We need a small powered wrist with a gripper for our classroom robot kit. Pupils bolt it to a robot and use it to pick things up, point them up or down and turn them over. We expect about 1,000 a year. They should be able to see what moves what while it works. It has to take round objects of 25 to 55 mm across and up to 60 g, and hold them straight out for as long as a pupil leaves it there. Tilt and roll each go 90° either way, and a quarter-turn with the full load should take no more than half a second. Some classes will mount it on its side, so that the tilt becomes a pan.

It bolts to the kit's standard pattern: eight M4 holes on a 16 mm circle round an 8 mm centre hole. The gripper must come off so that other kit tools can go on, with two M4 screws 16 mm apart. The robot's board gives 4.8 to 6 V, 3 A in all, and normal hobby-servo pulses, through keyed three-pin sockets at 2.54 mm pitch (ground, supply, signal). Please keep motor noise off those wires.

Pointing straight ahead with the gripper shut, it should fit in 170 × 75 × 50 mm without its leads, and weigh no more than 125 g. It lives indoors, on desks, and it will get knocked. When something breaks, a teacher should be able to change it with hand tools.

# The design

**What the brief asks of the joints**

The grip centre ends up 77 mm ahead of the tilt axis. The 60 g object asks 0.06 × 9.81 × 0.077 = 0.045 N m there. The gripper (about 35 g at 55 mm) and its mount (15 g at 22 mm) add 0.022 N m, so tilt needs 0.067 N m. The centre of a 55 mm object lies 89 mm ahead, which brings this to 0.074 N m; the wrist's loads below are for the grip centre. With the wrist on its side, the same moment bends across the axis. To hold 60 g by friction at an assumed coefficient of 0.3, each finger must press with 0.59 / (2 × 0.3) = 1.0 N.

**1. Tilt first, then roll**

With roll at the base, the roll output would carry the whole fork as well as the hand, and the fork's length would add to the payload's lever on it. With tilt first that lever is 61 mm, so the payload puts only 0.036 N m on that unsupported output.

**2. Three 9 g servos, wrist joints driven directly**

The board already speaks servo, and each servo holds its own driver and position sensor. The chosen type stalls at 0.147 N m at 4.8 V and runs at 600°/s unloaded. At 6 V it stalls about a quarter higher, and the stall loads below, given for 4.8 V, rise with it. At 0.067 N m it should still make about 600 × (1 − 0.067/0.147) = 330°/s, or 0.3 s for a quarter-turn, so tilt needs no further gear stage. Steady torque is taken as a third of stall, 0.049 N m. That is less than the full load needs. A larger servo cures this but adds mass and width: for tilt it must stall at 0.25 N m or more at 4.8 V (3 × 0.074 = 0.222, and a tenth more because the masses are estimates) and draw at most 3 − 2 × 0.9 = 1.2 A at 6 V. Stall loads on the cradle and horn plate then rise by at least 70% and must be worked out again.

**3. A fork that carries the tilt axis at both ends**

A cradle hung on one servo output would put the sideways 0.067 N m on that output when the wrist is mounted on its side. A flanged 4 × 8 × 3 ball bearing opposite the servo makes it a pair of forces 24 mm apart, under 3 N each.

- An aluminium channel, 28 × 26 × 24 with 2 mm walls, bolts to the robot. Two 5.5 mm cheeks stand on its legs.
- The tilt axis lies 49.5 mm from the base face. The carrier reaches 22 mm above the axis, and at 90° it passes the channel's legs by about 1.5 mm.
- The cheeks' noses have an 11 mm radius. The beam's screw heads stay at least 11.7 mm from the axis, so they pass at any tilt and roll.
- The bearing alone locates the cradle along the axis. On the servo side, a splined side plate takes two prongs of the carrier with 0.2 mm of play. This leaves about 0.8° of slack (0.2 mm over 14 mm), which the tool's weight takes up, except when it points straight up or down or the wrist is mounted on its side.

**4. A tool mount below the roll axis**

The roll servo drives a 2.3 mm horn plate, which carries a 24 × 8 × 16 aluminium beam 8 mm below the axis. The palm lies on the beam, and the fingers' mid-height comes within 0.3 mm of the roll axis. A held object therefore asks almost nothing of the roll servo. Two M4 bolts 16 mm apart hold the gripper or any other kit tool.

There is no outer roll bearing, which keeps the wrist short. The horn plate takes 0.049 N m beside its spline, where 5.2 mm of width is left: 49 / (5.2 × 2.3² / 6) = 11 MPa. With the tilt servo stalled against something at the grip centre it is 25 MPa, against acrylic's 70. That leaves out the notches of the spline's teeth, and creep under a load that stays on. The stronger tilt servo at 6 V brings 25 × 1.7 × 1.25 = 53 MPa before either, so the plate needs a wider lobe before release.

**5. Curved fingers, geared down and coupled**

Sliding jaws would need guides that dust can jam. I use two pivoting fingers with hollow faces, on pins 18 mm apart.

A servo driving a finger directly would press a 55 mm object with 0.049 / 2 / 0.035 = 0.7 N per finger in steady use, under the 1.0 N needed. A 17-tooth pinion on a 38-tooth sector doubles that to 1.4 N at 90% efficiency. Two 30-tooth sectors make the fingers move together. They swing from 5° inwards to 42° outwards, which takes 105° of the servo's 180°.

At stall the pinion's teeth push with 0.147 / 0.0051 = 29 N, which puts 25 MPa on their roots; how long acrylic teeth last at that needs a life test. A bridge over the fingers ties the pins' tops together and gives the pinion's screw an outer journal, so that the pins' geared ends don't stand as cantilevers. It slides onto the pins with 0.03 mm of play, and an M2 nut on each pin holds it against a shoulder. Pressed on, it could crack whenever a geared finger is changed. The grip servo is ordered with stall protection, because gripping means stalling. Its maker must confirm that the protection leaves the steady 0.049 N m.

**6. Clear sheet for everything flat**

Pupils must see the works, and 1,000 units a year don't justify thirteen moulds. The thirteen flat shapes are laser-cut from clear acrylic in three thicknesses: 5.5 mm for cheeks, carrier and palm, 3 mm for gears, fingers, their discs and the bridge, and 2.3 mm for the plates on the wrist splines and the disc that clamps one of them.

**Making**

- Acrylic: laser-cut, with precise holes drilled or reamed in jigs and splines broached. Each sheet is gauged first, since notches and recesses follow its thickness.
- Bracket and beam: sawn from 6063-T6 extrusions, drilled, tumbled and anodised blue. The beam is also tapped.
- Pivot pins: turned from stainless steel 303, with an M2 thread at the top.
- Bought: servos with leads, bearing, shims, screws and nuts, nylon finger spacers, brass bush, ferrites and plugs.

**Leads**

Each three-wire lead goes twice through a ferrite sleeve and ends in a keyed plug. A loose coil pays out as the wrist moves. Nothing clips the leads, so they can snag. They must get clips that leave 60 mm free for the roll lead and 90 mm for the grip lead.

**Assembly**

1. Hold each servo at its 1.5 ms middle while its plate goes on.
2. Screw the tilt servo to its cheek, push on the side plate, and bolt the cheek to the bracket.
3. Screw the roll servo into the carrier and put the square nut in its pocket. Press the bearing into its cheek. String shim, bearing cheek and shim on the pivot screw and drive it into the nut, with a threadlocker made for plastics.
4. Slide the prongs into the side plate and bolt the bearing cheek where the axis has aligned it.
5. Screw the horn plate to the beam, press it onto the roll spline, and add disc and screw.
6. Build the gripper on its palm: servo, pins, discs, geared fingers, pinion, spacers, lower plates, bridge and its two nuts, then the pinion's bush and screw.
7. Bolt the palm to the beam, then fit ferrites and plugs.

To change a horn plate, undo the two palm bolts, the horn screw and the two beam screws. To change a geared finger, undo the pinion's screw, the bridge's two nuts and the finger's own two screws, then lift off the bridge.

**Check against the brief**

| Target | Verdict |
|---|---|
| 60 g moved | Met by calculation: 0.067 of 0.147 N m, or 0.074 with a 55 mm object |
| 60 g held straight out indefinitely | Missed: about 35 g can stay there, or 30 g if it is 55 mm across; 60 g is for passing moves |
| 25 to 55 mm objects | Met for size: at 0° the faces stand 25 mm apart, and fully open the cusps stand 64 mm apart. A 55 mm object must sit against the palm, and the cusps then reach only 0.5 mm past its middle, so that grip is to be tested |
| ±90° on both axes | Missed one way by up to half a spline tooth, 360 / 21 / 2 = 8.6°: nothing is in the way, but the servos' 180° of travel leaves no spare for a plate that sits off centre on its spline. Both wrist servos must turn at least 180 + 2 × 8.6 = 197° on the board's pulses, with the middle trimmed for each joint; to be tested, once the board's shortest and longest pulses are known |
| Quarter-turn in 0.5 s | About 0.3 s calculated with the present servos, to be tested with the stronger one on tilt |
| Side mounting | Met for load: the fork carries the moment. The pan then has about 0.8° of free play |
| Kit patterns | Met on base and tool mount: eight 4.2 mm holes on a 16 mm circle round an 8 mm one, and two M4 screws 16 mm apart |
| 3 A supply | Met with the present servos: 3 × 0.9 A stalled at 6 V is 2.7 A. A tilt servo of 1.2 A brings it to 3 A with nothing over, so its stall current must be measured |
| Keyed three-pin sockets | Met: keyed plugs at 2.54 mm pitch, wired ground, supply, signal |
| Motor noise | Ferrite on every lead, to be tested |
| 170 × 75 × 50 mm | Met: 153 × 67 × 45. The larger tilt servo must stay within the 75 |
| 125 g | 110 g estimated before tilt gets its heavier servo, to be weighed with it |
| Visible works | Met, except inside the servos |
| Knocks | To be tested: no servo gives way to a sideways knock, and the horn plate should crack first. Forcing a joint by hand can strip a servo's plastic gears, so the wrist needs metal-geared servos or couplings that slip |
| Repair with hand tools | Met for these: the horn plate takes five screws, and a geared finger three screws and the bridge's two nuts. A servo's plug can't pass its ferrite, so spare servos must come with the housing loose, and changing one is still to be tried |

A 60 mm object also goes in, but the cusps then push it outwards at 6.4° and only friction holds it.

I have yet to put the stronger tilt servo, the wider wrist travel, the horn plate's wider lobe, the lead clips and the metal-geared servos or slipping couplings into the model below. All of these hold up its release.

design.py (build123d, millimetres) builds the pieces and their assembly, and ends with product, the parts list, where each made piece names the folder of its shop programs. Its other words: bodies: what moves as one, the first standing still; joins: how the copies of a body hold; joints: a tree, each at 0 in the pose drawn; couples: gears, screws, belts and cables; cables: drawn only; order: each copy with the way it comes from, and how far; show: about six seconds of the product at work; stands: false if it is held, hung or bolted down; mounted: what a wall, door or bench holds; yearly: how many are made in a year; spec: the ratings, loads, sizes and flows of such a product; drives: what moves each axis; tools: tool points with their payload. Part 1 of 2:

FILE: design.py
"""Two-axis servo wrist with an acrylic gripper: tilt, roll and grip, each on a 9 g servo."""
from math import acos, atan2, cos, degrees, dist, pi, radians, sin, sqrt, tan

from build123d import *


# Kit grid and acrylic sheet. Each sheet is gauged and its thickness entered here; notches and recesses follow from it.
GRID = 8
M4_HOLE = 4.2
M2_HOLE = 2.1
THICK = 5.5
MEDIUM = 3
THIN = 2.3
LEAD_IN = 0.3  # chamfer at seats and shaft ends

# Screws (thread, length, head diameter, head height) and nuts (thread, across flats, height)
M4, M4_PITCH = 4, 0.7
BUTTON_HEAD = (7.6, 2.2, 2.5)  # ISO 7380 M4: diameter, height, key
CHEEK_SCREW_L, SHORT_SCREW_L, PALM_SCREW_L = 14, 8, 22
EAR_SCREW = (2, 10, 4, 1.6)
HORN_SCREW = (2, 6.5, 3.8, 1.5)
PINION_SCREW = (2, 9, 3.8, 1.5)
SCREW_COLLAR = (5, 0.4)  # diameter and height of the washer that is formed on these two
FORMING_PITCH = 0.8  # they form their threads in the servos' outputs
FINGER_SCREW = (M4, 20, 7, 2.6)
M4_NUT = (M4, 7, 3.2)
M2_NUT = (2, 4, 1.6)

# Bracket
BRACKET_W = 28
BRACKET_H = 24
BRACKET_LEG = 26
BRACKET_WALL = 2
BRACKET_R = 2
BRACKET_INNER_R = 0.4
BRACKET_BORE = 8
BRACKET_HOLES = 8
LEG_HOLES_Y = 14

# Cheeks, about the tilt axis
TILT_Y = 49.5
CHEEK_L = 50
CHEEK_H = 24
CHEEK_R = 4
CHEEK_TAPER_L = 24
CHEEK_NOSE_R = 11  # about the axis, so that the beam's screw heads pass it at any tilt and roll
CHEEK_NOSE_ANGLE = 40
CHEEK_CORNER_R = 2
CHEEK_BOLT_X = LEG_HOLES_Y - TILT_Y

# Flanged bearing MF84ZZ and the pivot's stack
BEARING_BORE = 4
BEARING_D = 8
BEARING_W = 3
BEARING_FLANGE_D = 9.2
BEARING_FLANGE_W = 0.6
BEARING_INNER_D = 5.6
BEARING_SHIELD = (7, 0.15)  # diameter, and depth under the rings' faces
BEARING_PLAY = 0.1
BEARING_SEAT_D = BEARING_D - 0.02  # a light press up to the flange: 6 MPa round the seat
SHIM = (6, 4.05, 0.5)  # outside, bore, thickness; they keep screw head and carrier off the outer ring
SQUARE_NUT = 6.8
SQUARE_NUT_T = 3
NUT_PLAY = 0.1  # in its pocket
PIVOT_SCREW_HOLE = 4.05  # drilled through the carrier's lip; it centres the screw on the tilt axis

# Cradle
CARRIER_W = 24
CARRIER_H = 34
CARRIER_R = 2
CARRIER_LIP = 1.5
PRONG_R = 0.5
PRONG_PLAY = 0.2  # tab and slot: the prongs slide into the side plate's notches and over its waist
RELIEF_R = 0.3  # at the inner corners of notches, recess and pocket
SPLINE_RELIEF = (0.6, 6)  # depth and width: room for the tilt spline's tip if the fork closes short
LEAD_RELIEF = (4, 1.4)  # width and depth beside the case: the roll servo's lead passes here as the servo goes in
SIDE_PLATE_W = 13
SIDE_PLATE_H = 28
SIDE_PLATE_R = 1
SIDE_NOTCH = 2.5  # depth of the notches that take the carrier's prongs

HORN_LOBE_R = 5
HORN_NECK_R = 3
HORN_CORNER_R = 1
HORN_DISC_D = 7.5
HORN_RECESS_D = 5  # in the disc, over the spline's tip
HORN_TIP_GAP = 0.2  # at the recess's floor, so that the disc bears on the horn plate
HORN_SCREW_HOLE = 2.4
BEAM_W = 24
BEAM_H = 8
BEAM_L = 16
BEAM_R = 0.4
BEAM_SLOT_W = 3.6
BEAM_SLOT_DEPTH = 6
BEAM_RIB = 0.3
BEAM_RIB_PITCH = 1
BEAM_RIBS = 5
BEAM_THREAD_L = 8
BEAM_TAP_DRILL = 3.3
BEAM_DRILL_L = 12

# Bought 9 g servo; z = 0 under the ears, the output on the z axis, the lead towards +x
CASE_L = 22.4
CASE_W = 12.5
CASE_R = 0.8
SHAFT_TO_END = 6.1
CASE_MID = SHAFT_TO_END - CASE_L / 2
COVER_H = 6.9
MIDDLE_H = 10.9
BOTTOM_H = 5
SEAM = 0.15  # width and depth of the seams between cover, middle and bottom
EDGE_R = 0.3
EARS_L = 32
EAR_T = 2.5
EAR_PITCH = 27.8
EAR_SLOT = 1.1
COLLAR_D = 12
COLLAR_TOP = 10.9
PIN_DOME_D = 6.2
PIN_DOME_X = -6
CASE_SCREW_PITCH = (18.8, 8.9)
CASE_SCREW = (1.2, 18, 2, 0.6)
HEAD_RECESS = (2.2, 0.7)
LEAD_NOTCH = (3.7, 1.3, 1.5)  # width, height, depth
OUTPUT_FOOT_Z = 7
OUTPUT_PLAY = 0.1
SPLINE_D = 4.8  # micro servo spline, 21 teeth, 3 above the collar
SPLINE_ROOT_D = 4.4
SPLINE_TEETH = 21
SPLINE_LAND = 0.25  # of the pitch, at crest and root
SPLINE_Z = (11.2, 13.9)  # where its teeth end, and its tip
SPLINE_PRESS = 0.01  # a push fit; the teeth carry the torque
HORN_PILOT = (1.6, 5.5)  # diameter and depth
WINDOW = (CASE_L + 0.4, CASE_W + 0.2, CASE_R)  # in the plates that carry a servo: length, width, corner radius

# Gripper; y from the beam's rear face
PALM_W = 35
PALM_Y = (4, 47)
PALM_REAR_R = 4
PALM_FRONT_R = 8
PALM_HOLLOW = (45, 30)  # deepest y and radius: the seat of the largest object
PALM_ROW_STEP = 5
GRIP_MODULE = 0.6
PINION_TEETH = 17
SECTOR_TEETH = 38
FINGER_TEETH = 30
PRESSURE_ANGLE = 25
FLANK_DEPTH = 0.85  # in modules under the pitch circle; from there the root is one full round
GRIP_BACKLASH = 0.2  # in modules, for each mesh; the pinion's teeth stay full
PIN_L = 22
PIN_THREAD = (2, 0.4, 3)  # at the pin's top, for the bridge's nut: diameter, pitch, length
PIN_SEAT = 2  # reamed in palm and lower fingers
PIN_BORE = 3.5  # reamed in the geared fingers
BRIDGE_BORE = 2.03  # reamed; the bridge slides onto the pins, so that it comes off again
PIN_PRESS = 0.01  # in the palm, up to the pin's lower shoulder; more would craze the acrylic
PIN_PLAY = 0.03  # in the fingers, so that both plates of a finger bear on the object
PIN_TAIL = 4.5
PIN_EDGE = 0.2  # chamfers, and the radius at each shoulder
PINION_BUSH = (3, 2.1, 4.5)  # outside, bore, length
PINION_BUSH_HOLE = 3.2
FINGER_DISC_D = 15
FINGER_DISC_HOLE = 3.8
FINGER_END_PLAY = 0.6  # of disc and finger together, between palm and bridge
BRIDGE_PIN_R = 4
BRIDGE_SERVO_R = 5
BRIDGE_WAIST_R = 30
BRIDGE_WAIST_ENDS = (-15, -55)  # angles on the servo's lobe and on the right pin's
SPACER_D = 7
SPACER_L = 10

# Finger, drawn as the right one about its pivot
FINGER_HUB_R = 7.5
FINGER_BACK = ((-18.5, 14.5), 38)  # centre and radius
FINGER_FACE = ((-18, 22.5), 21.5)
FINGER_CUSP_Y = 39
FINGER_TIP_Y = 50
FINGER_TIP_R = 0.8
FINGER_HOLLOW_R = 14
FINGER_NECK_R = 12
FINGER_NECK_ENDS = (-15, -80)  # angles on the hub and on the heel's boss
FINGER_ROOT_Y = 6
FINGER_RIM = 3.3
FINGER_SCREWS = [(15.2, 11.7), (1.8, 39)]
FINGER_BOSS_R = 4.2
FINGER_WINDOWS = [(8.5, 26.5, 1.5, 6), (29.5, 38, 1, 0)]  # from y, to y, corner radius, a wider one at the outer front corner
FINGER_EYE = ((-0.5, 45), 2.2)
DRIVEN_SECTOR = range(0, 5)  # the teeth that are cut, counted from the mesh; none stands before the palm when the fingers are open
DRIVING_SECTOR = range(-1, 5)
PINION_SECTOR = range(-2, 6)
GRIP_RANGE = (-5, 42)  # it closes on 22 across, and opens past 60

# Leads
WIRE_D = 1.2
FERRITE = (7.8, 4.5, 12.7)  # outside, bore, length
PLUG = (12.5, 10, 4.8)  # 2510 housing, three ways: length, width, height
PLUG_PITCH = 2.54
PLUG_RAMP = (3, 0.5, 0.9)  # lead-in, back face, height
PLUG_RIB = (7, 1, 1.2)
PLUG_CAVITY = (11.5, 1.9, 3.2)
PLUG_PIN_HOLE = 1
PLUG_LATCH_WINDOW = (2.8, 1)
FERRITE_LOOP = (1.1, 2.5)  # how far a lead's loop stands off the sleeve's side, and its ends

# Where things lie; heights are from the tilt axis
ROLL_X = -BRACKET_W / 2 + BEARING_FLANGE_W + SHIM[2] + CARRIER_W / 2
TILT_SERVO_X = BRACKET_W / 2 + THICK + EAR_T
SIDE_PLATE_X = TILT_SERVO_X - SPLINE_Z[1]  # the bearing locates the cradle; the side plate finds its place along the spline, 0.4 either way
ROLL_SERVO_Y = TILT_Y + THICK / 2
HAND_Y = ROLL_SERVO_Y + SPLINE_Z[0] + THIN  # the horn plate seats where the spline's teeth end
HORN_RECESS_DEPTH = SPLINE_Z[1] - SPLINE_Z[0] - THIN + HORN_TIP_GAP
PALM_Z = BEAM_H / 2 - GRID
GRIP_SERVO_Y = BEAM_L + WINDOW[1] / 2
GRIP_SERVO_Z = PALM_Z - EAR_T
FINGER_Z = GRIP_SERVO_Z + SPLINE_Z[0]
BRIDGE_Z = PALM_Z + THICK + 2 * MEDIUM + FINGER_END_PLAY
PIN_SHOULDERS = (PIN_TAIL + THICK, PIN_TAIL + BRIDGE_Z - PALM_Z)  # from its lower end: one stops on the palm, the other carries the bridge
PIVOT_X = GRIP_MODULE * FINGER_TEETH / 2
PINION_DX = PIVOT_X + CASE_MID
PINION_DY = sqrt((GRIP_MODULE * (PINION_TEETH + SECTOR_TEETH) / 2) ** 2 - PINION_DX**2)
PIVOT_Y = GRIP_SERVO_Y + PINION_DY
MESH_ANGLE = degrees(atan2(PINION_DY, -PINION_DX))  # from the pinion to the left pivot
CASE_BOTTOM_Z = -MIDDLE_H - BOTTOM_H
AXIS_Z = -CASE_BOTTOM_Z - GRIP_SERVO_Z

EAR_HOLES = [(CASE_MID + side * EAR_PITCH / 2, 0) for side in (-1, 1)]
CASE_SCREWS = [(CASE_MID + i * CASE_SCREW_PITCH[0] / 2, j * CASE_SCREW_PITCH[1] / 2) for i in (-1, 1) for j in (-1, 1)]
CHEEK_HOLES = [(CHEEK_BOLT_X, -GRID), (CHEEK_BOLT_X, 0), (CHEEK_BOLT_X, GRID), (CHEEK_BOLT_X + GRID, 0)]
CARRIER_EAR_HOLE, CARRIER_EAR_SLOT = [(0, -x) for x, _ in EAR_HOLES]
NUT_POCKET_AT = (CARRIER_LIP + (SQUARE_NUT_T + NUT_PLAY - CARRIER_W) / 2, 0)
PALM_HOLES = [(i * GRID, BEAM_L / 2 + j * PALM_ROW_STEP) for j in (0, 1) for i in (-1, 0, 1)]
PALM_EAR_HOLES = [(side * EAR_PITCH / 2, GRIP_SERVO_Y) for side in (-1, 1)]
PIVOTS = [(-PIVOT_X, PIVOT_Y), (PIVOT_X, PIVOT_Y)]
PINION_AT = (CASE_MID, GRIP_SERVO_Y)

ON_FLOOR = (Align.CENTER, Align.CENTER, Align.MIN)
HANGING = (Align.CENTER, Align.CENTER, Align.MAX)
OVER = Rot(0, 180, 0)


# Shared outlines


def polar(radius, angle, centre=(0, 0)):
    return (centre[0] + radius * cos(radians(angle)), centre[1] + radius * sin(radians(angle)))


def gear_face(teeth, first, thinner=0.0, span=None):
    """Involute spur teeth with round roots, one of them at the angle `first`, `thinner` by so many modules. With `span`, a sector of the teeth so numbered."""
    alpha = radians(PRESSURE_ANGLE)
    pitch_r, step = GRIP_MODULE * teeth / 2, 360 / teeth
    base_r, tip_r = pitch_r * cos(alpha), pitch_r + GRIP_MODULE
    foot_r = max(base_r, pitch_r - GRIP_MODULE * FLANK_DEPTH)
    mid_r = 0.6 * foot_r + 0.4 * tip_r

    def half(radius):
        roll = acos(min(base_r / radius, 1))
        return degrees((pi / 2 - thinner) / teeth + tan(alpha) - alpha - tan(roll) + roll)

    edges = []
    for angle in [first + k * step for k in span or range(teeth)]:
        flanks = [[polar(r, angle + side * half(r)) for r in (tip_r, mid_r, foot_r)] for side in (-1, 1)]
        edges.append(Edge.make_line(flanks[0][0], flanks[1][0]))
        for side, points in zip((-1, 1), flanks):
            flank = Edge.make_three_point_arc(*points)
            root = Edge.make_tangent_arc(points[-1], flank % 1, polar(foot_r, angle + side * (step - half(foot_r))))
            if span and angle == first + span[0 if side < 0 else -1] * step:
                edges += [flank, root.trim(0, 0.5), Edge.make_line(root @ 0.5, (0, 0))]
            else:
                edges += [flank, root] if side > 0 else [flank]
    with BuildSketch() as gear:
        add(Face(Wire(edges)))
    return gear.sketch


def spline_points(first, tight=0.0):
    """The corners of the servo's spline, with a tooth at the angle `first`."""
    step, land = 360 / SPLINE_TEETH, SPLINE_LAND / 2
    tooth = [(SPLINE_ROOT_D, land - 0.5), (SPLINE_D, -land), (SPLINE_D, land), (SPLINE_ROOT_D, 0.5 - land)]
    return [polar((diameter - tight) / 2, first + (k + part) * step) for k in range(SPLINE_TEETH) for diameter, part in tooth]


SIDE_PLATE_SPLINE = spline_points(0, SPLINE_PRESS)
HORN_PLATE_SPLINE = spline_points(-90, SPLINE_PRESS)
PINION_SPLINE = spline_points(180, SPLINE_PRESS)


# Base


def bracket_section():
    with BuildSketch() as section:
        Rectangle(BRACKET_W, BRACKET_LEG, align=(Align.CENTER, Align.MIN))
        fillet(section.vertices().group_by(Axis.Y)[0], BRACKET_R)
        with Locations((0, BRACKET_WALL)):
            RectangleRounded(BRACKET_W - 2 * BRACKET_WALL, BRACKET_LEG, BRACKET_INNER_R, align=(Align.CENTER, Align.MIN), mode=Mode.SUBTRACT)
    return section.sketch


def make_bracket():
    with BuildPart() as bracket:
        extrude(bracket_section(), BRACKET_H / 2, both=True)
        fillet(bracket.edges().filter_by(Axis.X).group_by(Axis.Y)[-1], BRACKET_R)
        for plane, reach in ((Plane.XZ, BRACKET_WALL), (Plane.YZ.shift_origin((0, LEG_HOLES_Y, 0)), BRACKET_W / 2)):
            with BuildSketch(plane):
                Circle(BRACKET_BORE / 2)
                with PolarLocations(GRID, BRACKET_HOLES):
                    Circle(M4_HOLE / 2)
            extrude(amount=reach, both=True, mode=Mode.SUBTRACT)
    return bracket.part


def cheek_outline():
    rear = CHEEK_NOSE_R - CHEEK_L
    with BuildSketch() as outline:
        with BuildLine():
            for side in (1, -1):
                shoulder = (CHEEK_NOSE_R - CHEEK_TAPER_L, side * CHEEK_H / 2)
                Polyline((rear, 0), (rear, side * CHEEK_H / 2), shoulder)
                TangentArc(shoulder, polar(CHEEK_NOSE_R, side * CHEEK_NOSE_ANGLE), tangent=(1, 0))
            CenterArc((0, 0), CHEEK_NOSE_R, -CHEEK_NOSE_ANGLE, 2 * CHEEK_NOSE_ANGLE)
        make_face()
        fillet(outline.vertices().group_by(Axis.X)[0], CHEEK_R)
        fillet(outline.vertices().group_by(Axis.X)[-1], CHEEK_CORNER_R)
        with Locations(*CHEEK_HOLES):
            Circle(M4_HOLE / 2, mode=Mode.SUBTRACT)
    return outline.sketch


def make_servo_cheek():
    with BuildPart() as cheek:
        with BuildSketch():
            add(cheek_outline())
            with Locations((CASE_MID, 0)):
                RectangleRounded(*WINDOW, mode=Mode.SUBTRACT)
        extrude(amount=THICK)
        with Locations(*EAR_HOLES):
            Hole(M2_HOLE / 2)
    return cheek.part


def make_bearing_cheek():
    with BuildPart() as cheek:
        extrude(cheek_outline(), THICK)
        with Locations((0, 0, THICK)):
            CounterSinkHole(BEARING_SEAT_D / 2, BEARING_D / 2 + LEAD_IN, counter_sink_angle=90)  # seat for bearing MF84ZZ
    return cheek.part


# Cradle


def nut_pocket():
    with BuildSketch() as pocket:
        with Locations(NUT_POCKET_AT):  # it takes the square nut behind a closed lip
            RectangleRounded(SQUARE_NUT_T + NUT_PLAY, SQUARE_NUT + NUT_PLAY, RELIEF_R)
    return pocket.sketch


def make_carrier():
    recess_x, recess_h = SIDE_PLATE_X - ROLL_X, SIDE_PLATE_H - 2 * SIDE_NOTCH + PRONG_PLAY
    with BuildPart() as carrier:
        with BuildSketch() as outline:
            with Locations((0, -CASE_MID)):
                Rectangle(CARRIER_W, CARRIER_H)
            with Locations((recess_x + THIN, 0)):  # the lower prong ends flush with the side plate, to pass the tilt servo's dome
                Rectangle(CARRIER_W, CARRIER_H, align=(Align.MIN, Align.MAX), mode=Mode.SUBTRACT)
            with Locations((recess_x, -CASE_MID)):  # recess for the side plate, between two prongs
                Rectangle(CARRIER_W, recess_h, align=(Align.MIN, Align.CENTER), mode=Mode.SUBTRACT)
            fillet(outline.vertices().group_by(Axis.X)[0], CARRIER_R)
            fillet([v for v in outline.vertices() if v.X > recess_x + THIN / 2], PRONG_R)
            with Locations((recess_x, -CASE_MID)), GridLocations(0, recess_h, 1, 2):
                Circle(RELIEF_R, mode=Mode.SUBTRACT)
            with Locations((recess_x, 0)):
                RectangleRounded(2 * SPLINE_RELIEF[0], SPLINE_RELIEF[1], RELIEF_R, mode=Mode.SUBTRACT)
            with Locations((0, -CASE_MID)):
                RectangleRounded(*WINDOW, rotation=90, mode=Mode.SUBTRACT)
            with Locations((0, -SHAFT_TO_END)):
                RectangleRounded(LEAD_RELIEF[0], 2 * LEAD_RELIEF[1], RELIEF_R, mode=Mode.SUBTRACT)
            SlotCenterPoint((0, -SHAFT_TO_END), CARRIER_EAR_SLOT, M2_HOLE, mode=Mode.SUBTRACT)  # this ear's hole opens into the lead's relief
            add(nut_pocket(), mode=Mode.SUBTRACT)
        extrude(amount=THICK)
        with Locations(CARRIER_EAR_HOLE):
            Hole(M2_HOLE / 2)
        with Locations(Plane((-CARRIER_W / 2, 0, THICK / 2), z_dir=(-1, 0, 0))):
            Hole(PIVOT_SCREW_HOLE / 2, CARRIER_LIP + NUT_PLAY)
    return carrier.part


def make_side_plate():
    notch_w = THICK + PRONG_PLAY
    with BuildPart() as plate:
        with BuildSketch():
            with Locations((0, -CASE_MID)):
                RectangleRounded(SIDE_PLATE_W, SIDE_PLATE_H, SIDE_PLATE_R)
                with GridLocations(0, SIDE_PLATE_H, 1, 2):
                    Rectangle(notch_w, 2 * SIDE_NOTCH, mode=Mode.SUBTRACT)
                with GridLocations(notch_w, SIDE_PLATE_H - 2 * SIDE_NOTCH, 2, 2):
                    Circle(RELIEF_R, mode=Mode.SUBTRACT)
            Polygon(*SIDE_PLATE_SPLINE, align=None, mode=Mode.SUBTRACT)
        extrude(amount=THIN)
    return plate.part


# Output


def make_horn_plate():
    with BuildPart() as plate:
        with BuildSketch() as outline:
            with Locations((0, -GRID)):
                RectangleRounded(BEAM_W, BEAM_H, HORN_CORNER_R)
            Circle(HORN_LOBE_R)
            Rectangle(2 * HORN_LOBE_R, GRID, align=(Align.CENTER, Align.MAX))
            fillet([v for v in outline.vertices() if dist((abs(v.X), v.Y), (HORN_LOBE_R, PALM_Z)) < 0.01], HORN_NECK_R)
            with Locations((-GRID, -GRID), (GRID, -GRID)):
                Circle(M4_HOLE / 2, mode=Mode.SUBTRACT)
            Polygon(*HORN_PLATE_SPLINE, align=None, mode=Mode.SUBTRACT)
        extrude(amount=THIN)
    return plate.part


def make_horn_disc():
    with BuildPart() as disc:
        Cylinder(HORN_DISC_D / 2, THIN, align=ON_FLOOR)
        with Locations((0, 0, THIN)):
            CounterBoreHole(HORN_SCREW_HOLE / 2, HORN_RECESS_D / 2, HORN_RECESS_DEPTH)
    return disc.part


def beam_section():
    """The beam's extruded section: its ribbed slot takes an M4 screw anywhere along it."""
    with BuildSketch() as section:
        RectangleRounded(BEAM_W, BEAM_H, BEAM_R)
        with Locations((0, BEAM_H / 2)):
            Rectangle(BEAM_SLOT_W + BEAM_RIB, 2 * BEAM_SLOT_DEPTH, mode=Mode.SUBTRACT)
        with Locations((0, (BEAM_H - BEAM_SLOT_DEPTH) / 2)):
            with GridLocations(BEAM_SLOT_W + BEAM_RIB, BEAM_RIB_PITCH, 2, BEAM_RIBS):
                RegularPolygon(BEAM_RIB, 4)
    return section.sketch


def make_beam():
    with BuildPart() as beam:
        extrude(beam_section(), BEAM_L)
        with Locations((0, 0, BEAM_L)), GridLocations(2 * GRID, 0, 2, 1):
            Hole(BEAM_TAP_DRILL / 2, BEAM_DRILL_L)
            Hole(M4 / 2, BEAM_THREAD_L)
        with Locations(Plane.XZ.shift_origin((0, 0, BEAM_L / 2))), GridLocations(2 * GRID, 0, 2, 1):
            Hole(M4_HOLE / 2)
    return beam.part


# Gripper


def make_palm():
    with BuildPart() as palm:
        with BuildSketch() as outline:
            with Locations((0, PALM_Y[0])):
                Rectangle(PALM_W, PALM_Y[1] - PALM_Y[0], align=(Align.CENTER, Align.MIN))
            fillet(outline.vertices().group_by(Axis.Y)[0], PALM_REAR_R)
            fillet(outline.vertices().group_by(Axis.Y)[-1], PALM_FRONT_R)
            with Locations((0, sum(PALM_HOLLOW))):
                Circle(PALM_HOLLOW[1], mode=Mode.SUBTRACT)
            with Locations((0, GRIP_SERVO_Y)):
                RectangleRounded(*WINDOW, mode=Mode.SUBTRACT)
        extrude(amount=THICK)
        with Locations(*PALM_HOLES):
            Hole(M4_HOLE / 2)
        with Locations(*PALM_EAR_HOLES):
            Hole(M2_HOLE / 2)
        with Locations((0, 0, THICK)), Locations(*PIVOTS):
            CounterSinkHole(PIN_SEAT / 2, PIN_SEAT / 2 + LEAD_IN, counter_sink_angle=90)
    return palm.part


def make_pivot_pin():
    """From below: the lower finger's journal, the seat in the palm, the journal of disc and geared finger, the seat of the bridge and the thread for its nut."""
    tail, seat, journal = (PIN_SEAT - PIN_PLAY) / 2, (PIN_SEAT + PIN_PRESS) / 2, (PIN_BORE - PIN_PLAY) / 2
    low, high = PIN_SHOULDERS
    with BuildPart() as pin:
        with BuildSketch(Plane.XZ) as section:
            Polygon((0, 0), (tail, 0), (tail, PIN_TAIL - LEAD_IN), (seat, PIN_TAIL), (seat, low), (journal, low), (journal, high),
                    (PIN_SEAT / 2, high), (PIN_SEAT / 2, PIN_L), (0, PIN_L), align=None)
            chamfer([v for v in section.vertices() if v.X > PIN_SEAT / 2 + LEAD_IN or v.X > 0 and not PIN_EDGE < v.Y < PIN_L - PIN_EDGE], PIN_EDGE)
            fillet([v for v in section.vertices() if min(dist((v.X, v.Y), (seat, z)) for z in PIN_SHOULDERS) < 0.01], PIN_EDGE)
        revolve(axis=Axis.Z)
    return pin.part


def make_bridge():
    """Ties the pins' tops together, and bears the bush on the pinion's screw as an outer journal."""
    left, right = PIVOTS
    with BuildPart() as bridge:
        with BuildSketch():
            with Locations((0, PIVOT_Y)):
                SlotCenterToCenter(2 * PIVOT_X, 2 * BRIDGE_PIN_R)
            with Locations(PINION_AT):
                Circle(BRIDGE_SERVO_R)
            with BuildLine():
                lean = MESH_ANGLE + 90 - degrees(atan2(BRIDGE_SERVO_R - BRIDGE_PIN_R, dist(left, PINION_AT)))
                waist = polar(BRIDGE_SERVO_R, BRIDGE_WAIST_ENDS[0], PINION_AT), polar(BRIDGE_PIN_R, BRIDGE_WAIST_ENDS[1], right)
                Polyline(waist[1], right, left, polar(BRIDGE_PIN_R, lean, left), polar(BRIDGE_SERVO_R, lean, PINION_AT), waist[0])
                RadiusArc(*waist, BRIDGE_WAIST_R)
            make_face()
        extrude(amount=MEDIUM)
        with Locations(*PIVOTS), Locations(OVER):
            CounterSinkHole(BRIDGE_BORE / 2, BRIDGE_BORE / 2 + LEAD_IN, counter_sink_angle=90)
        with Locations(PINION_AT):
            Hole(PINION_BUSH_HOLE / 2)
    return bridge.part


def make_pinion():
    with BuildPart() as pinion:
        with BuildSketch():
            add(gear_face(PINION_TEETH, MESH_ANGLE))
            Polygon(*PINION_SPLINE, align=None, mode=Mode.SUBTRACT)
        extrude(amount=MEDIUM)
    return pinion.part


def make_finger_disc():
    with BuildPart() as disc:
        Cylinder(FINGER_DISC_D / 2, MEDIUM, align=ON_FLOOR)
        Hole(FINGER_DISC_HOLE / 2)
    return disc.part


def arc_at(arc, y):
    """The point at height y on the right-hand side of an arc (centre, radius)."""
    (x0, y0), radius = arc
    return (x0 + sqrt(radius**2 - (y - y0) ** 2), y)


def finger_window(low, high, corner, shoulder):
    with BuildSketch() as window:
        with Locations(FINGER_BACK[0]):
            Circle(FINGER_BACK[1] - FINGER_RIM)
        with Locations((0, low)):
            Rectangle(FINGER_BACK[1], high - low, align=(Align.MIN, Align.MIN), mode=Mode.INTERSECT)
        with Locations(FINGER_FACE[0]):
            Circle(FINGER_FACE[1] + FINGER_RIM, mode=Mode.SUBTRACT)
        with Locations(*FINGER_SCREWS):
            Circle(FINGER_BOSS_R, mode=Mode.SUBTRACT)
        if shoulder:
            fillet(window.vertices().group_by(Axis.Y)[-1].sort_by(Axis.X)[-1], shoulder)
        offset(amount=-corner)
        offset(amount=corner)
    return window.sketch


def finger_outline():
    heel = FINGER_SCREWS[0]
    back_start = arc_at(FINGER_BACK, heel[1])
    cusp, root = arc_at(FINGER_FACE, FINGER_CUSP_Y), arc_at(FINGER_FACE, FINGER_ROOT_Y)
    tip = arc_at(FINGER_BACK, FINGER_TIP_Y)
    neck = polar(FINGER_HUB_R, FINGER_NECK_ENDS[0]), polar(FINGER_BOSS_R, FINGER_NECK_ENDS[1], heel)
    with BuildSketch() as outline:
        with BuildLine():
            RadiusArc(back_start, tip, -FINGER_BACK[1])
            RadiusArc(tip, cusp, FINGER_HOLLOW_R)
            RadiusArc(cusp, root, FINGER_FACE[1])
            Line(root, neck[0])
            RadiusArc(*neck, FINGER_NECK_R)
            TangentArc(back_start, neck[1], tangent=(0, -1))
        make_face()
        fillet(outline.vertices().sort_by(Axis.Y)[-1], FINGER_TIP_R)
        Circle(FINGER_HUB_R)
    return outline.sketch


def finger_plate(bore, *sectors):
    with BuildPart() as plate:
        with BuildSketch():
            add(finger_outline())
            for sector in sectors:
                add(sector)
            for window in FINGER_WINDOWS:
                add(finger_window(*window), mode=Mode.SUBTRACT)
        extrude(amount=MEDIUM)
        with Locations(*FINGER_SCREWS):
            Hole(M4_HOLE / 2)
        with Locations(FINGER_EYE[0]):
            Hole(FINGER_EYE[1] / 2)
        Hole(bore / 2)
    return plate.part


def make_lower_finger():
    return finger_plate(PIN_SEAT)


def make_driven_finger():
    return finger_plate(PIN_BORE, gear_face(FINGER_TEETH, 180, GRIP_BACKLASH / 2, DRIVEN_SECTOR))


def make_driving_finger():
    """Fitted turned over, on the left: the small sector meshes with the other finger, the large one with the pinion."""
    small = gear_face(FINGER_TEETH, 180 + 180 / FINGER_TEETH, GRIP_BACKLASH / 2, DRIVING_SECTOR)
    large = gear_face(SECTOR_TEETH, 360 - MESH_ANGLE + 180 / SECTOR_TEETH, GRIP_BACKLASH, PINION_SECTOR)
    return finger_plate(PIN_BORE, small, large)


# Bought parts


def make_servo_case():
    """Cover, middle and bottom as one; motor, gears, potentiometer and board are inside."""
    with BuildPart() as case:
        with BuildSketch(Plane.XY.offset(CASE_BOTTOM_Z)):
            with Locations((CASE_MID, 0)):
                RectangleRounded(CASE_L, CASE_W, CASE_R)
        extrude(amount=COVER_H - CASE_BOTTOM_Z)
        fillet(case.edges().group_by(Axis.Z)[0], EDGE_R)
        for z in (0, -MIDDLE_H):
            with BuildSketch(Plane.XY.offset(z)):
                with Locations((CASE_MID, 0)):
                    Rectangle(EARS_L, 2 * CASE_W)
                    RectangleRounded(CASE_L - 2 * SEAM, CASE_W - 2 * SEAM, CASE_R - SEAM, mode=Mode.SUBTRACT)
            extrude(amount=-SEAM, mode=Mode.SUBTRACT)
        with BuildSketch():
            with Locations((CASE_MID, 0)):
                RectangleRounded(EARS_L, CASE_W, CASE_R)
                with GridLocations(EARS_L, 0, 2, 1):
                    Rectangle(EARS_L - EAR_PITCH, EAR_SLOT, mode=Mode.SUBTRACT)
            with Locations(*EAR_HOLES):
                Circle(M2_HOLE / 2, mode=Mode.SUBTRACT)
        extrude(amount=EAR_T)
        with BuildSketch(Plane.XY.offset(COVER_H)):
            Circle(COLLAR_D / 2)
            with Locations((PIN_DOME_X, 0)):
                Circle(PIN_DOME_D / 2)
        extrude(amount=COLLAR_TOP - COVER_H)
        fillet(case.edges().group_by(Axis.Z)[-1], EDGE_R)
        with Locations((0, 0, COLLAR_TOP)):
            Hole((SPLINE_D + OUTPUT_PLAY) / 2, COLLAR_TOP - OUTPUT_FOOT_Z)
        with Locations(*[Pos(*at, CASE_BOTTOM_Z) * OVER for at in CASE_SCREWS]):
            CounterBoreHole(CASE_SCREW[0] / 2, HEAD_RECESS[0] / 2, HEAD_RECESS[1], CASE_SCREW[1] + 2 * HEAD_RECESS[1])
        with Locations((SHAFT_TO_END, 0, -MIDDLE_H)):
            Box(2 * LEAD_NOTCH[2], *LEAD_NOTCH[:2], align=HANGING, mode=Mode.SUBTRACT)
    return case.part


def make_servo_output():
    foot, tip = SPLINE_Z
    with BuildPart() as output:
        with Locations((0, 0, OUTPUT_FOOT_Z)):
            Cylinder(SPLINE_D / 2, foot - OUTPUT_FOOT_Z, align=ON_FLOOR)
        with BuildSketch(Plane.XY.offset(foot)):
            Polygon(*spline_points(0), align=None)
        extrude(amount=tip - foot)
        with BuildSketch(Plane.XZ):
            with Locations((SPLINE_D / 2 + LEAD_IN, tip)):
                RegularPolygon(2 * LEAD_IN, 4)
        revolve(axis=Axis.Z, mode=Mode.SUBTRACT)
        with Locations((0, 0, tip)):
            Hole(HORN_PILOT[0] / 2, HORN_PILOT[1])
    return output.part


def make_button_screw(length):
    """ISO 7380 M4."""
    head_d, head_h, key = BUTTON_HEAD
    rim, crown, tip = (head_d / 2, head_h / 6), (0.62 * key, head_h), M4 / 8
    with BuildPart() as screw:
        with BuildSketch(Plane.XZ):
            with BuildLine():
                Polyline(crown, (0, head_h), (0, -length), (M4 / 2 - tip, -length), (M4 / 2, tip - length), (M4 / 2, 0), (head_d / 2, 0), rim)
                RadiusArc(rim, crown, -0.6 * head_d)
            make_face()
        revolve(axis=Axis.Z)
        with BuildSketch(Plane.XY.offset(head_h)):
            RegularPolygon(key / 2, 6, major_radius=False)
        extrude(amount=-0.6 * head_h, mode=Mode.SUBTRACT)
    return screw.part


def make_pan_screw(diameter, length, head_d, head_h):
    """A pan head screw with a cross recess."""
    tip = diameter / 8
    with BuildPart() as screw:
        with BuildSketch(Plane.XZ):
            with BuildLine():
                Polyline((0.3 * head_d, head_h), (0, head_h), (0, -length), (diameter / 2 - tip, -length), (diameter / 2, tip - length),
                         (diameter / 2, 0), (head_d / 2, 0), (head_d / 2, 0.4 * head_h))
                TangentArc((head_d / 2, 0.4 * head_h), (0.3 * head_d, head_h), tangent=(-0.2, 1))
            make_face()
        revolve(axis=Axis.Z)
        with BuildSketch(Plane.XY.offset(head_h)):
            Rectangle(0.5 * head_d, 0.13 * head_d)
            Rectangle(0.13 * head_d, 0.5 * head_d)
        extrude(amount=-0.6 * head_h, mode=Mode.SUBTRACT)
    return screw.part


def make_collar_screw(diameter, length, head_d, head_h):
    with BuildPart() as screw:
        add(make_pan_screw(diameter, length, head_d, head_h))
        Cylinder(SCREW_COLLAR[0] / 2, SCREW_COLLAR[1], align=ON_FLOOR)
    return screw.part


def make_hex_nut(thread, flats, height):
    """ISO 4032."""
    with BuildPart() as nut:
        Cylinder(0.6 * flats, height, align=ON_FLOOR)
        chamfer(nut.edges().filter_by(GeomType.CIRCLE), 0.11 * flats)
        with BuildSketch():
            RegularPolygon(flats / 2, 6, major_radius=False)
        extrude(amount=height, mode=Mode.INTERSECT)
        Hole(thread / 2)
    return nut.part


def make_square_nut():
    with BuildPart() as nut:
        Box(SQUARE_NUT, SQUARE_NUT, SQUARE_NUT_T, align=ON_FLOOR)
        chamfer(nut.edges().filter_by(Axis.Z, reverse=True), LEAD_IN / 2)
        Hole(M4 / 2)
    return nut.part


def make_sleeve(outside, bore, length, edge=0.0):
    with BuildPart() as sleeve:
        Cylinder(outside / 2, length, align=ON_FLOOR)
        Hole(bore / 2)
        if edge:
            chamfer(sleeve.edges().filter_by(GeomType.CIRCLE), edge)
    return sleeve.part


def make_bearing_outer_ring():
    with BuildPart() as ring:
        Cylinder(BEARING_D / 2, BEARING_W, align=ON_FLOOR)
        Cylinder(BEARING_FLANGE_D / 2, BEARING_FLANGE_W, align=ON_FLOOR)
        chamfer(ring.edges().filter_by(GeomType.CIRCLE).sort_by(Axis.Z)[-1], LEAD_IN / 2)
        Hole((BEARING_INNER_D + BEARING_PLAY) / 2)
        with Locations((0, 0, 0), (0, 0, BEARING_W)):
            Cylinder(BEARING_SHIELD[0] / 2, 2 * BEARING_SHIELD[1], mode=Mode.SUBTRACT)
    return ring.part


def make_plug():
    """The wires enter at x = 0; the ramp and two ribs on top key it."""
    length, width, height = PLUG
    crest = length - PLUG_RAMP[0]
    with BuildPart() as plug:
        Box(length, width, height, align=(Align.MIN, Align.CENTER, Align.CENTER))
        with BuildSketch(Plane.XZ):
            Polygon((length, height / 2), (crest, height / 2 + PLUG_RAMP[2]), (crest - PLUG_RAMP[1], height / 2), align=None)
        extrude(amount=PLUG_PITCH, both=True)
        with Locations((length, 0, height / 2)), GridLocations(0, width - PLUG_RIB[1], 1, 2):
            Box(*PLUG_RIB, align=(Align.MAX, Align.CENTER, Align.MIN))
        with GridLocations(0, PLUG_PITCH, 1, 3):
            for size in (PLUG_CAVITY, (length, PLUG_PIN_HOLE, PLUG_PIN_HOLE)):
                Box(*size, align=(Align.MIN, Align.CENTER, Align.CENTER), mode=Mode.SUBTRACT)
            with Locations((crest, 0, 0)):
                Box(*PLUG_LATCH_WINDOW, height, align=HANGING, mode=Mode.SUBTRACT)
    return plug.part


# Places


def frame(origin, x_dir=(1, 0, 0), z_dir=(0, 0, 1)):
    """A place whose height is given from the tilt axis."""
    return Pos(0, 0, AXIS_Z) * Plane(origin, x_dir, z_dir).location


def along_x(x, y=TILT_Y, z=0, way=1):
    return frame((x, y, z), (0, 1, 0), (way, 0, 0))


def point(place, *local):
    return [round(v, 4) for v in (place * Pos(*local)).position]


def direction(place, *local):
    return [round(v, 4) for v in (place * Pos(*local)).position - place.position]


TILT_SERVO = along_x(TILT_SERVO_X, way=-1)
ROLL_SERVO = frame((ROLL_X, ROLL_SERVO_Y, 0), (0, 0, -1), (0, 1, 0))
GRIP_SERVO = frame((ROLL_X + PINION_AT[0], HAND_Y + PINION_AT[1], GRIP_SERVO_Z), (-1, 0, 0))
WRIST_SERVOS = [TILT_SERVO, ROLL_SERVO]
SERVOS = [*WRIST_SERVOS, GRIP_SERVO]
CASE_SCREW_PLACES = [Pos(*at, CASE_BOTTOM_Z + HEAD_RECESS[1]) * OVER for at in CASE_SCREWS]
HAND = frame((ROLL_X, HAND_Y, 0))
HORN = frame((ROLL_X, HAND_Y, 0), z_dir=(0, -1, 0))
BEARING = along_x(-BRACKET_W / 2 + BEARING_FLANGE_W, way=-1)
LEFT_PIVOT, RIGHT_PIVOT = [HAND * Pos(*at) for at in PIVOTS]
FINGER_SCREW_PLACES = [pivot * Pos(side * x, y) for pivot, side in ((LEFT_PIVOT, -1), (RIGHT_PIVOT, 1)) for x, y in FINGER_SCREWS]
LOWER_FINGER_Z = FINGER_Z - SPACER_L - MEDIUM
CHEEK_BOLTS = [(side, z) for side in (1, -1) for z in (GRID, -GRID)]


# Leads: each lies in a loose coil and then goes twice through its ferrite. Points are (x, y, height from the tilt axis).

FERRITE_Z = FERRITE[0] / 2 - AXIS_Z
PLUG_Z = PLUG[2] / 2 - AXIS_Z
FERRITES = [frame((57, 73, FERRITE_Z), (4, 1, 0), (-1, 4, 0)), frame((-50, 43, FERRITE_Z), (-4, -5, 0), (5, -4, 0)), frame((-44, 89, FERRITE_Z), (-4, -1, 0), (1, -4, 0))]
PLUGS = [frame((35, 89, PLUG_Z), (-2, 3, 0)), frame((-50, 56, PLUG_Z), (-5, 3, 0)), frame((-31, 76, PLUG_Z), (1, 3, 0))]
COILS = [[(39, 61, -3), (45, 65, -7), (50, 72, -9), (48, 80, -10), (41, 80, -11), (38, 73, -12), (43, 67, -13), (49, 72, -14), (46, 78, -15), (40, 76, -16),
          (41, 69, -17), (47, 65, -18), (53, 63, -18), (57, 67, -18)],
         [(-9, 38, -16), (-18, 39, -18), (-26, 45, -17), (-32, 52, -14), (-40, 50, -12), (-42, 42, -11), (-35, 36, -11), (-27, 40, -12), (-27, 48, -11), (-34, 51, -9),
          (-43, 45, -9), (-50, 41, -10), (-56, 42, -12), (-57, 47, -16)],
         [(-21, 90, -16), (-28, 91, -12), (-36, 95, -11), (-36, 103, -12), (-27, 106, -13), (-21, 99, -14), (-27, 93, -15), (-35, 95, -15), (-35, 103, -16), (-26, 105, -17),
          (-21, 98, -18), (-28, 92, -19), (-35, 94, -19), (-40, 99, -18), (-45, 96, -18)]]
CARRIED_BY = [["base"], ["cradle"], ["hand"] * 3 + ["cradle"] * 11]  # what carries a lead's servo, and then the first points of its coil
TO_PLUG = [[(51, 90, -17), (47, 86, -19), (43, 81, -20)],
           [(-34, 31, -18), (-28, 36, -19), (-29, 44, -20), (-36, 48, -20)],
           [(-39, 70, -19), (-36, 66, -20)]]
WIRE_COLOURS = ["black plastic", "red plastic", "white plastic"]  # ground, supply, signal; in every plug from left to right, seen from the wires with the ramp up
LEAD_TWISTS = [0, 0, 180]  # of each lead about itself, spread over its loose length


def lead_stops(k):
    """The way of servo k's lead, as (body, place, heading, the wires' pitch). With a heading, the wires lie along the place's y axis."""
    notch_z, length = -MIDDLE_H - LEAD_NOTCH[1] / 2, FERRITE[2]
    bore_x, side_x, end = 0.6 * WIRE_D, FERRITE[0] / 2 + FERRITE_LOOP[0], FERRITE_LOOP[1]
    ahead, back, up, down = (1, 0, 0), (-1, 0, 0), (0, 0, 1), (0, 0, -1)
    case_body, *coil_bodies = CARRIED_BY[k] + ["base"] * len(COILS[k])
    loop = [(bore_x, 0, up), (bore_x, length, up), ((side_x + bore_x) / 2, length + end, ahead), (side_x, length, down),
            (side_x, 0, down), ((side_x - bore_x) / 2, -end, back), (-bore_x, 0, up), (-bore_x, length, up)]
    in_plug = [(-PLUG[0] / 2, WIRE_D), (0, PLUG_PITCH), (PLUG_CAVITY[0] - WIRE_D, PLUG_PITCH)]
    return [*[(case_body, SERVOS[k] * Pos(SHAFT_TO_END + x, 0, notch_z), ahead, WIRE_D) for x in (-LEAD_NOTCH[2], 2 * WIRE_D)],
            *[(body, frame(at), None, WIRE_D) for body, at in zip(coil_bodies, COILS[k])],
            *[("base", FERRITES[k] * Pos(x, 0, z), heading, WIRE_D) for x, z, heading in loop],
            *[("base", frame(at), None, WIRE_D) for at in TO_PLUG[k]],
            *[("base", PLUGS[k] * Pos(x, 0, 0), ahead, pitch) for x, pitch in in_plug]]


def lead(k):
    """The three wires of servo k, side by side from its case to its plug."""
    stops, twist = lead_stops(k), LEAD_TWISTS[k] / len(COILS[k] + TO_PLUG[k])
    wires, across = [[], [], []], Vector(direction(SERVOS[k], 0, 1, 0))
    for i, (body, place, held, pitch) in enumerate(stops):
        if held:
            heading, side = Vector(direction(place, *held)), Vector(direction(place, 0, 1, 0))
            across = side if across.dot(side) >= 0 else -side
        else:
            heading = (stops[i + 1][1].position - stops[i - 1][1].position).normalized()
            across = (across - heading * across.dot(heading)).normalized().rotate(Axis((0, 0, 0), heading), twist)
        for step, wire in enumerate(wires, -1):
            wire.append([body, [round(v, 2) for v in place.position + across * step * pitch], [round(v, 3) for v in heading]])
    return [{"d": WIRE_D, "finish": colour, "through": wire} for colour, wire in zip(WIRE_COLOURS, wires)]

if __name__ == "__main__":
    servo_case, servo_output, case_screw = make_servo_case(), make_servo_output(), make_pan_screw(*CASE_SCREW)
    pivot_pin, ear_screw = make_pivot_pin(), make_pan_screw(*EAR_SCREW)
    cheek_screw, short_screw, palm_screw = make_button_screw(CHEEK_SCREW_L), make_button_screw(SHORT_SCREW_L), make_button_screw(PALM_SCREW_L)
    finger_screw, m4_nut, m2_nut = make_pan_screw(*FINGER_SCREW), make_hex_nut(*M4_NUT), make_hex_nut(*M2_NUT)
    shim, spacer = make_sleeve(*SHIM), make_sleeve(SPACER_D, M4_HOLE, SPACER_L, LEAD_IN)
    lower_finger, finger_disc = make_lower_finger(), make_finger_disc()
    ferrite, plug = make_sleeve(*FERRITE, LEAD_IN), make_plug()

    assembly = Compound(children=[
        frame((0, 0, 0)) * make_bracket(),  # Bracket-1
        along_x(BRACKET_W / 2) * make_servo_cheek(),  # Servo cheek-1
        along_x(-BRACKET_W / 2 - THICK) * make_bearing_cheek(),  # Bearing cheek-1
        *[along_x(side * (BRACKET_W / 2 + THICK), LEG_HOLES_Y, z, side) * cheek_screw for side, z in CHEEK_BOLTS],  # Cheek screw
        *[along_x(side * (BRACKET_W / 2 - BRACKET_WALL), LEG_HOLES_Y, z, -side) * m4_nut for side, z in CHEEK_BOLTS],  # Nut
        BEARING * make_bearing_outer_ring(),  # Bearing outer ring-1
        BEARING * make_sleeve(BEARING_INNER_D, BEARING_BORE, BEARING_W, LEAD_IN / 3),  # Bearing inner ring-1
        *[BEARING * Pos(0, 0, z) * shim for z in (-SHIM[2], BEARING_W)],  # Shim
        BEARING * Pos(0, 0, BEARING_W + SHIM[2]) * short_screw,  # Short screw-1
        BEARING * Pos(0, 0, -SHIM[2] - CARRIER_LIP - SQUARE_NUT_T) * make_square_nut(),  # Square nut-1
        frame((ROLL_X, ROLL_SERVO_Y, 0), z_dir=(0, -1, 0)) * make_carrier(),  # Carrier-1
        along_x(SIDE_PLATE_X) * make_side_plate(),  # Side plate-1
        HORN * make_horn_plate(),  # Horn plate-1
        HORN * Pos(0, 0, -THIN) * make_horn_disc(),  # Horn disc-1
        HORN * Pos(0, 0, -THIN) * OVER * make_collar_screw(*HORN_SCREW),  # Horn screw-1
        HORN * Pos(0, -GRID, -BEAM_L) * make_beam(),  # Beam-1
        *[HORN * Pos(x, -GRID, THIN) * short_screw for x in (-GRID, GRID)],  # Short screw
        HAND * Pos(0, 0, PALM_Z) * make_palm(),  # Palm-1
        *[HAND * Pos(x, BEAM_L / 2, PALM_Z + THICK) * palm_screw for x in (-GRID, GRID)],  # Palm screw
        *[HAND * Pos(x, BEAM_L / 2, PALM_Z - BEAM_H) * OVER * m4_nut for x in (-GRID, GRID)],  # Nut
        *[pivot * Pos(0, 0, PALM_Z - PIN_TAIL) * pivot_pin for pivot in (LEFT_PIVOT, RIGHT_PIVOT)],  # Pivot pin
        *[pivot * Pos(0, 0, PALM_Z + THICK) * finger_disc for pivot in (LEFT_PIVOT, RIGHT_PIVOT)],  # Finger disc
        HAND * Pos(*PINION_AT, FINGER_Z) * make_pinion(),  # Pinion-1
        HAND * Pos(0, 0, BRIDGE_Z) * make_bridge(),  # Bridge-1
        *[pivot * Pos(0, 0, BRIDGE_Z + MEDIUM) * m2_nut for pivot in (LEFT_PIVOT, RIGHT_PIVOT)],  # Bridge nut
        GRIP_SERVO * Pos(0, 0, SPLINE_Z[1]) * make_sleeve(*PINION_BUSH),  # Pinion bush-1
        GRIP_SERVO * Pos(0, 0, SPLINE_Z[1] + PINION_BUSH[2]) * make_collar_screw(*PINION_SCREW),  # Pinion screw-1
        LEFT_PIVOT * Pos(0, 0, FINGER_Z + MEDIUM) * OVER * make_driving_finger(),  # Driving finger-1
        RIGHT_PIVOT * Pos(0, 0, FINGER_Z) * make_driven_finger(),  # Driven finger-1
        LEFT_PIVOT * Pos(0, 0, LOWER_FINGER_Z + MEDIUM) * OVER * lower_finger,  # Lower finger-1
        RIGHT_PIVOT * Pos(0, 0, LOWER_FINGER_Z) * lower_finger,  # Lower finger-2
        *[place * Pos(0, 0, FINGER_Z - SPACER_L) * spacer for place in FINGER_SCREW_PLACES],  # Finger spacer
        *[place * Pos(0, 0, LOWER_FINGER_Z) * OVER * finger_screw for place in FINGER_SCREW_PLACES],  # Finger screw
        *[place * Pos(0, 0, FINGER_Z + MEDIUM) * m4_nut for place in FINGER_SCREW_PLACES],  # Finger nut
        *[servo * servo_case for servo in WRIST_SERVOS],  # Wrist servo case
        *[servo * servo_output for servo in WRIST_SERVOS],  # Wrist servo output
        *[servo * place * case_screw for servo in WRIST_SERVOS for place in CASE_SCREW_PLACES],  # Wrist servo screw
        GRIP_SERVO * servo_case,  # Grip servo case-1
        GRIP_SERVO * servo_output,  # Grip servo output-1
        *[GRIP_SERVO * place * case_screw for place in CASE_SCREW_PLACES],  # Grip servo screw
        *[TILT_SERVO * Pos(*at, 0) * OVER * ear_screw for at in EAR_HOLES],  # Ear screw
        *[ROLL_SERVO * Pos(*at, EAR_T) * ear_screw for at in EAR_HOLES],  # Ear screw
        *[GRIP_SERVO * Pos(*at, 0) * OVER * ear_screw for at in EAR_HOLES],  # Ear screw
        *[TILT_SERVO * Pos(*at, EAR_T + THICK) * Rot(0, 0, 30) * m2_nut for at in EAR_HOLES],  # Ear nut
        *[ROLL_SERVO * Pos(*at, -THICK) * OVER * Rot(0, 0, 30) * m2_nut for at in EAR_HOLES],  # Ear nut
        *[GRIP_SERVO * Pos(*at, EAR_T + THICK) * Rot(0, 0, 30) * m2_nut for at in EAR_HOLES],  # Ear nut
        *[place * ferrite for place in FERRITES],  # Ferrite
        *[place * plug for place in PLUGS],  # Plug
    ])


def copies(name, *numbers):
    return [f"{name}-{n}" for n in numbers]


def made(folder, material, finish):
    return {"folder": folder, "material": material, "finish": finish}


def thread(male, diameter, pitch, start, end):
    return {"male": male, "d": diameter, "pitch": pitch, "from": start, "to": end}


def servo_pieces(kind, bought):
    return {f"{kind} servo case": {"bought": bought, "material": "PC", "finish": SERVO_BLUE, "grams": 7.9},
            f"{kind} servo output": {"bought": bought, "material": "POM", "finish": "white plastic", "grams": 0.5},
            f"{kind} servo screw": {"bought": bought, "material": "steel", "finish": "nickel", "grams": 0.15}}


# Servo k: 0 tilt, 1 roll, 2 grip
CASES = [*copies("Wrist servo case", 1, 2), "Grip servo case-1"]
OUTPUTS = [*copies("Wrist servo output", 1, 2), "Grip servo output-1"]
SERVO_SCREWS = [copies("Wrist servo screw", 1, 2, 3, 4), copies("Wrist servo screw", 5, 6, 7, 8), copies("Grip servo screw", 1, 2, 3, 4)]


def servo_unit(k):
    return [CASES[k], OUTPUTS[k], *SERVO_SCREWS[k]]


def servo_fixed(k):
    return [CASES[k], *SERVO_SCREWS[k], *copies("Ear screw", 2 * k + 1, 2 * k + 2), *copies("Ear nut", 2 * k + 1, 2 * k + 2)]


def put(names, way=None, travel=20):
    return {"put": [names] if isinstance(names, str) else names, **({"from": way, "travel": travel} if way else {})}


def finger_parts(first):
    return [f"{name}-{n}" for name in ("Finger spacer", "Finger screw", "Finger nut") for n in (first, first + 1)]


RIGHT, LEFT, FRONT, REAR, UP, DOWN = [1, 0, 0], [-1, 0, 0], [0, 1, 0], [0, -1, 0], [0, 0, 1], [0, 0, -1]
BLUE_ANODISED = "#1090d0 anodised aluminium"
SERVO_BLUE = "#1020a0 tinted plastic"
WRIST_SERVO = "hobby servo micro 9 g, 22.4 x 12.5 x 22.8, plastic gears, 180 deg, 4.8 to 6 V, 0.147 N m and 0.7 A stalled"
GRIP_SERVO_UNIT = f"{WRIST_SERVO}, with stall protection"
FLANGED_BEARING = "flanged ball bearing MF84ZZ 4 x 8 x 3"
SERVO_STALL, SERVO_SPEED = 0.147, 600  # N m, and degrees a second without load, at 4.8 V
SERVO_RATED = round(SERVO_STALL / 3, 3)  # in steady use
GRIP_RATIO, GRIP_EFFICIENCY = SECTOR_TEETH / PINION_TEETH, 0.9

product = {
    "name": "Servo pan-tilt wrist with mini gripper",
    "yearly": 1000,
    "pieces": {
        "Bracket": made("bracket", "aluminium 6063-T6", BLUE_ANODISED),
        "Beam": {**made("beam", "aluminium 6063-T6", BLUE_ANODISED),
                 "threads": [thread(False, M4, M4_PITCH, [x, 0, BEAM_L], [x, 0, BEAM_L - BEAM_THREAD_L]) for x in (-GRID, GRID)]},
        **{name: made(name.lower().replace(" ", "_"), "acrylic", "clear") for name in (
            "Servo cheek", "Bearing cheek", "Carrier", "Side plate", "Horn plate", "Horn disc", "Palm", "Bridge", "Pinion",
            "Finger disc", "Driving finger", "Driven finger", "Lower finger")},
        "Pivot pin": {**made("pivot_pin", "stainless steel 303", "stainless steel"),
                      "threads": [thread(True, *PIN_THREAD[:2], [0, 0, PIN_L - PIN_THREAD[2]], [0, 0, PIN_L])]},
        "Bridge nut": {"bought": "ISO4032 M2"},
        **servo_pieces("Wrist", WRIST_SERVO),
        **servo_pieces("Grip", GRIP_SERVO_UNIT),
        "Ear screw": {"bought": "ISO7045 M2x10"},
        "Ear nut": {"bought": "ISO4032 M2"},
        "Cheek screw": {"bought": "ISO7380 M4x14", "finish": "stainless steel"},
        "Short screw": {"bought": "ISO7380 M4x8", "finish": "stainless steel"},
        "Palm screw": {"bought": "ISO7380 M4x22", "finish": "stainless steel"},
        "Nut": {"bought": "ISO4032 M4"},
        "Square nut": {"bought": "square nut M4, 6.8 x 6.8 x 3", "material": "steel", "finish": "zinc steel", "grams": 0.8,
                       "threads": [thread(False, M4, M4_PITCH, [0, 0, 0], [0, 0, SQUARE_NUT_T])]},
        "Bearing outer ring": {"bought": FLANGED_BEARING, "material": "steel", "finish": "steel", "grams": 0.4},
        "Bearing inner ring": {"bought": FLANGED_BEARING, "material": "steel", "finish": "steel", "grams": 0.25},
        "Shim": {"bought": "shim ring 4 x 6 x 0.5", "material": "steel", "finish": "steel", "grams": 0.06},
        **{name: {"bought": f"thread-forming washer head screw for plastics {d} x {length}, cross recess", "material": "steel", "finish": "nickel", "grams": 0.25,
                  "threads": [thread(True, d, -FORMING_PITCH, [0, 0, 0], [0, 0, -length])]}
           for name, (d, length, *_) in (("Horn screw", HORN_SCREW), ("Pinion screw", PINION_SCREW))},
        "Pinion bush": {"bought": "brass spacer bush, bore 2.1, outside 3, 4.5 long", "material": "brass", "finish": "nickel", "grams": 0.13},
        "Finger spacer": {"bought": "round spacer M4 x 10, bore 4.2, outside 7, nylon", "material": "pa6", "finish": "white plastic", "grams": 0.28},
        "Finger screw": {"bought": "clear polycarbonate pan head screw M4 x 20, cross recess", "material": "PC", "finish": "clear", "grams": 0.35,
                         "threads": [thread(True, M4, M4_PITCH, [0, 0, 0], [0, 0, -FINGER_SCREW[1]])]},
        "Finger nut": {"bought": "clear polycarbonate hexagon nut M4", "material": "PC", "finish": "clear", "grams": 0.11,
                       "threads": [thread(False, M4, M4_PITCH, [0, 0, 0], [0, 0, M4_NUT[2]])]},
        "Ferrite": {"bought": "ferrite sleeve 7.8 x 12.7, bore 4.5", "material": "ferrite", "finish": "#26262a plastic", "grams": 2},
        "Plug": {"bought": "keyed crimp plug 2510, three ways, pitch 2.54, 3 A", "material": "pa6", "finish": "white plastic", "grams": 0.5},
    },
    # The finger discs lie loose on their pins, and are counted with the hand
    "bodies": {
        "base": ["Bracket-1", "Servo cheek-1", "Bearing cheek-1", "Bearing outer ring-1", *servo_fixed(0), *copies("Ferrite", 1, 2, 3), *copies("Plug", 1, 2, 3)],
        "cradle": ["Carrier-1", "Side plate-1", "Bearing inner ring-1", "Shim-1", "Shim-2", "Short screw-1", "Square nut-1", OUTPUTS[0], *servo_fixed(1)],
        "hand": ["Beam-1", "Horn plate-1", "Horn disc-1", "Horn screw-1", "Short screw-2", "Short screw-3", "Palm-1", "Palm screw-1", "Palm screw-2", "Nut-5", "Nut-6",
                 "Pivot pin-1", "Pivot pin-2", "Finger disc-1", "Finger disc-2", "Bridge-1", *copies("Bridge nut", 1, 2), OUTPUTS[1], *servo_fixed(2)],
        "pinion": ["Pinion-1", "Pinion bush-1", "Pinion screw-1", OUTPUTS[2]],
        "left finger": ["Driving finger-1", "Lower finger-1", *finger_parts(1)],
        "right finger": ["Driven finger-1", "Lower finger-2", *finger_parts(3)],
    },
    "joins": [
        ["Bearing outer ring-1", "Bearing cheek-1", "press"],
        *[[plate, output, "press"] for plate, output in zip(("Side plate-1", "Horn plate-1", "Pinion-1"), OUTPUTS)],
        *[[pin, "Palm-1", "press"] for pin in copies("Pivot pin", 1, 2)],
    ],
    "joints": [
        {"name": "tilt", "type": "hinge", "on": "base", "moves": "cradle", "at": point(along_x(0)), "axis": RIGHT, "range": [-90, 90]},
        {"name": "roll", "type": "hinge", "on": "cradle", "moves": "hand", "at": point(HAND), "axis": FRONT, "range": [-90, 90]},
        {"name": "grip", "type": "hinge", "on": "hand", "moves": "left finger", "at": point(LEFT_PIVOT), "axis": UP, "range": list(GRIP_RANGE)},
        {"name": "right finger", "type": "hinge", "on": "hand", "moves": "right finger", "at": point(RIGHT_PIVOT), "axis": UP},
        {"name": "pinion", "type": "hinge", "on": "hand", "moves": "pinion", "at": point(GRIP_SERVO, 0, 0, SPLINE_Z[0]), "axis": UP},
    ],
    "couples": [
        {"follows": "right finger", "drive": "grip", "ratio": -1, "between": ["Driven finger-1", "Driving finger-1"]},
        {"follows": "pinion", "drive": "grip", "ratio": -GRIP_RATIO, "between": ["Pinion-1", "Driving finger-1"]},
    ],
    # The full 60 g held level asks 0.07 N m of the tilt servo: over its steady rating and half its stall torque, so it is for passing moves.
    # The gripper's servo is the kind that bears stalling; stalled on an object, it puts 25 MPa on the pinion's rounded roots.
    "drives": [
        {"joint": "tilt", "by": [CASES[0], OUTPUTS[0]], "rated": SERVO_RATED, "peak": SERVO_STALL, "speed": SERVO_SPEED},
        {"joint": "roll", "by": [CASES[1], OUTPUTS[1]], "rated": SERVO_RATED, "peak": SERVO_STALL, "speed": SERVO_SPEED},
        {"joint": "grip", "by": [CASES[2], OUTPUTS[2]], "rated": round(SERVO_RATED * GRIP_RATIO * GRIP_EFFICIENCY, 2),
         "peak": round(SERVO_STALL * GRIP_RATIO * GRIP_EFFICIENCY, 2), "speed": round(SERVO_SPEED / GRIP_RATIO)},
    ],
    "tools": [{"on": "Palm-1", "at": point(HAND, 0, PIVOT_Y + FINGER_FACE[0][1], 0), "payload_kg": 0.06}],
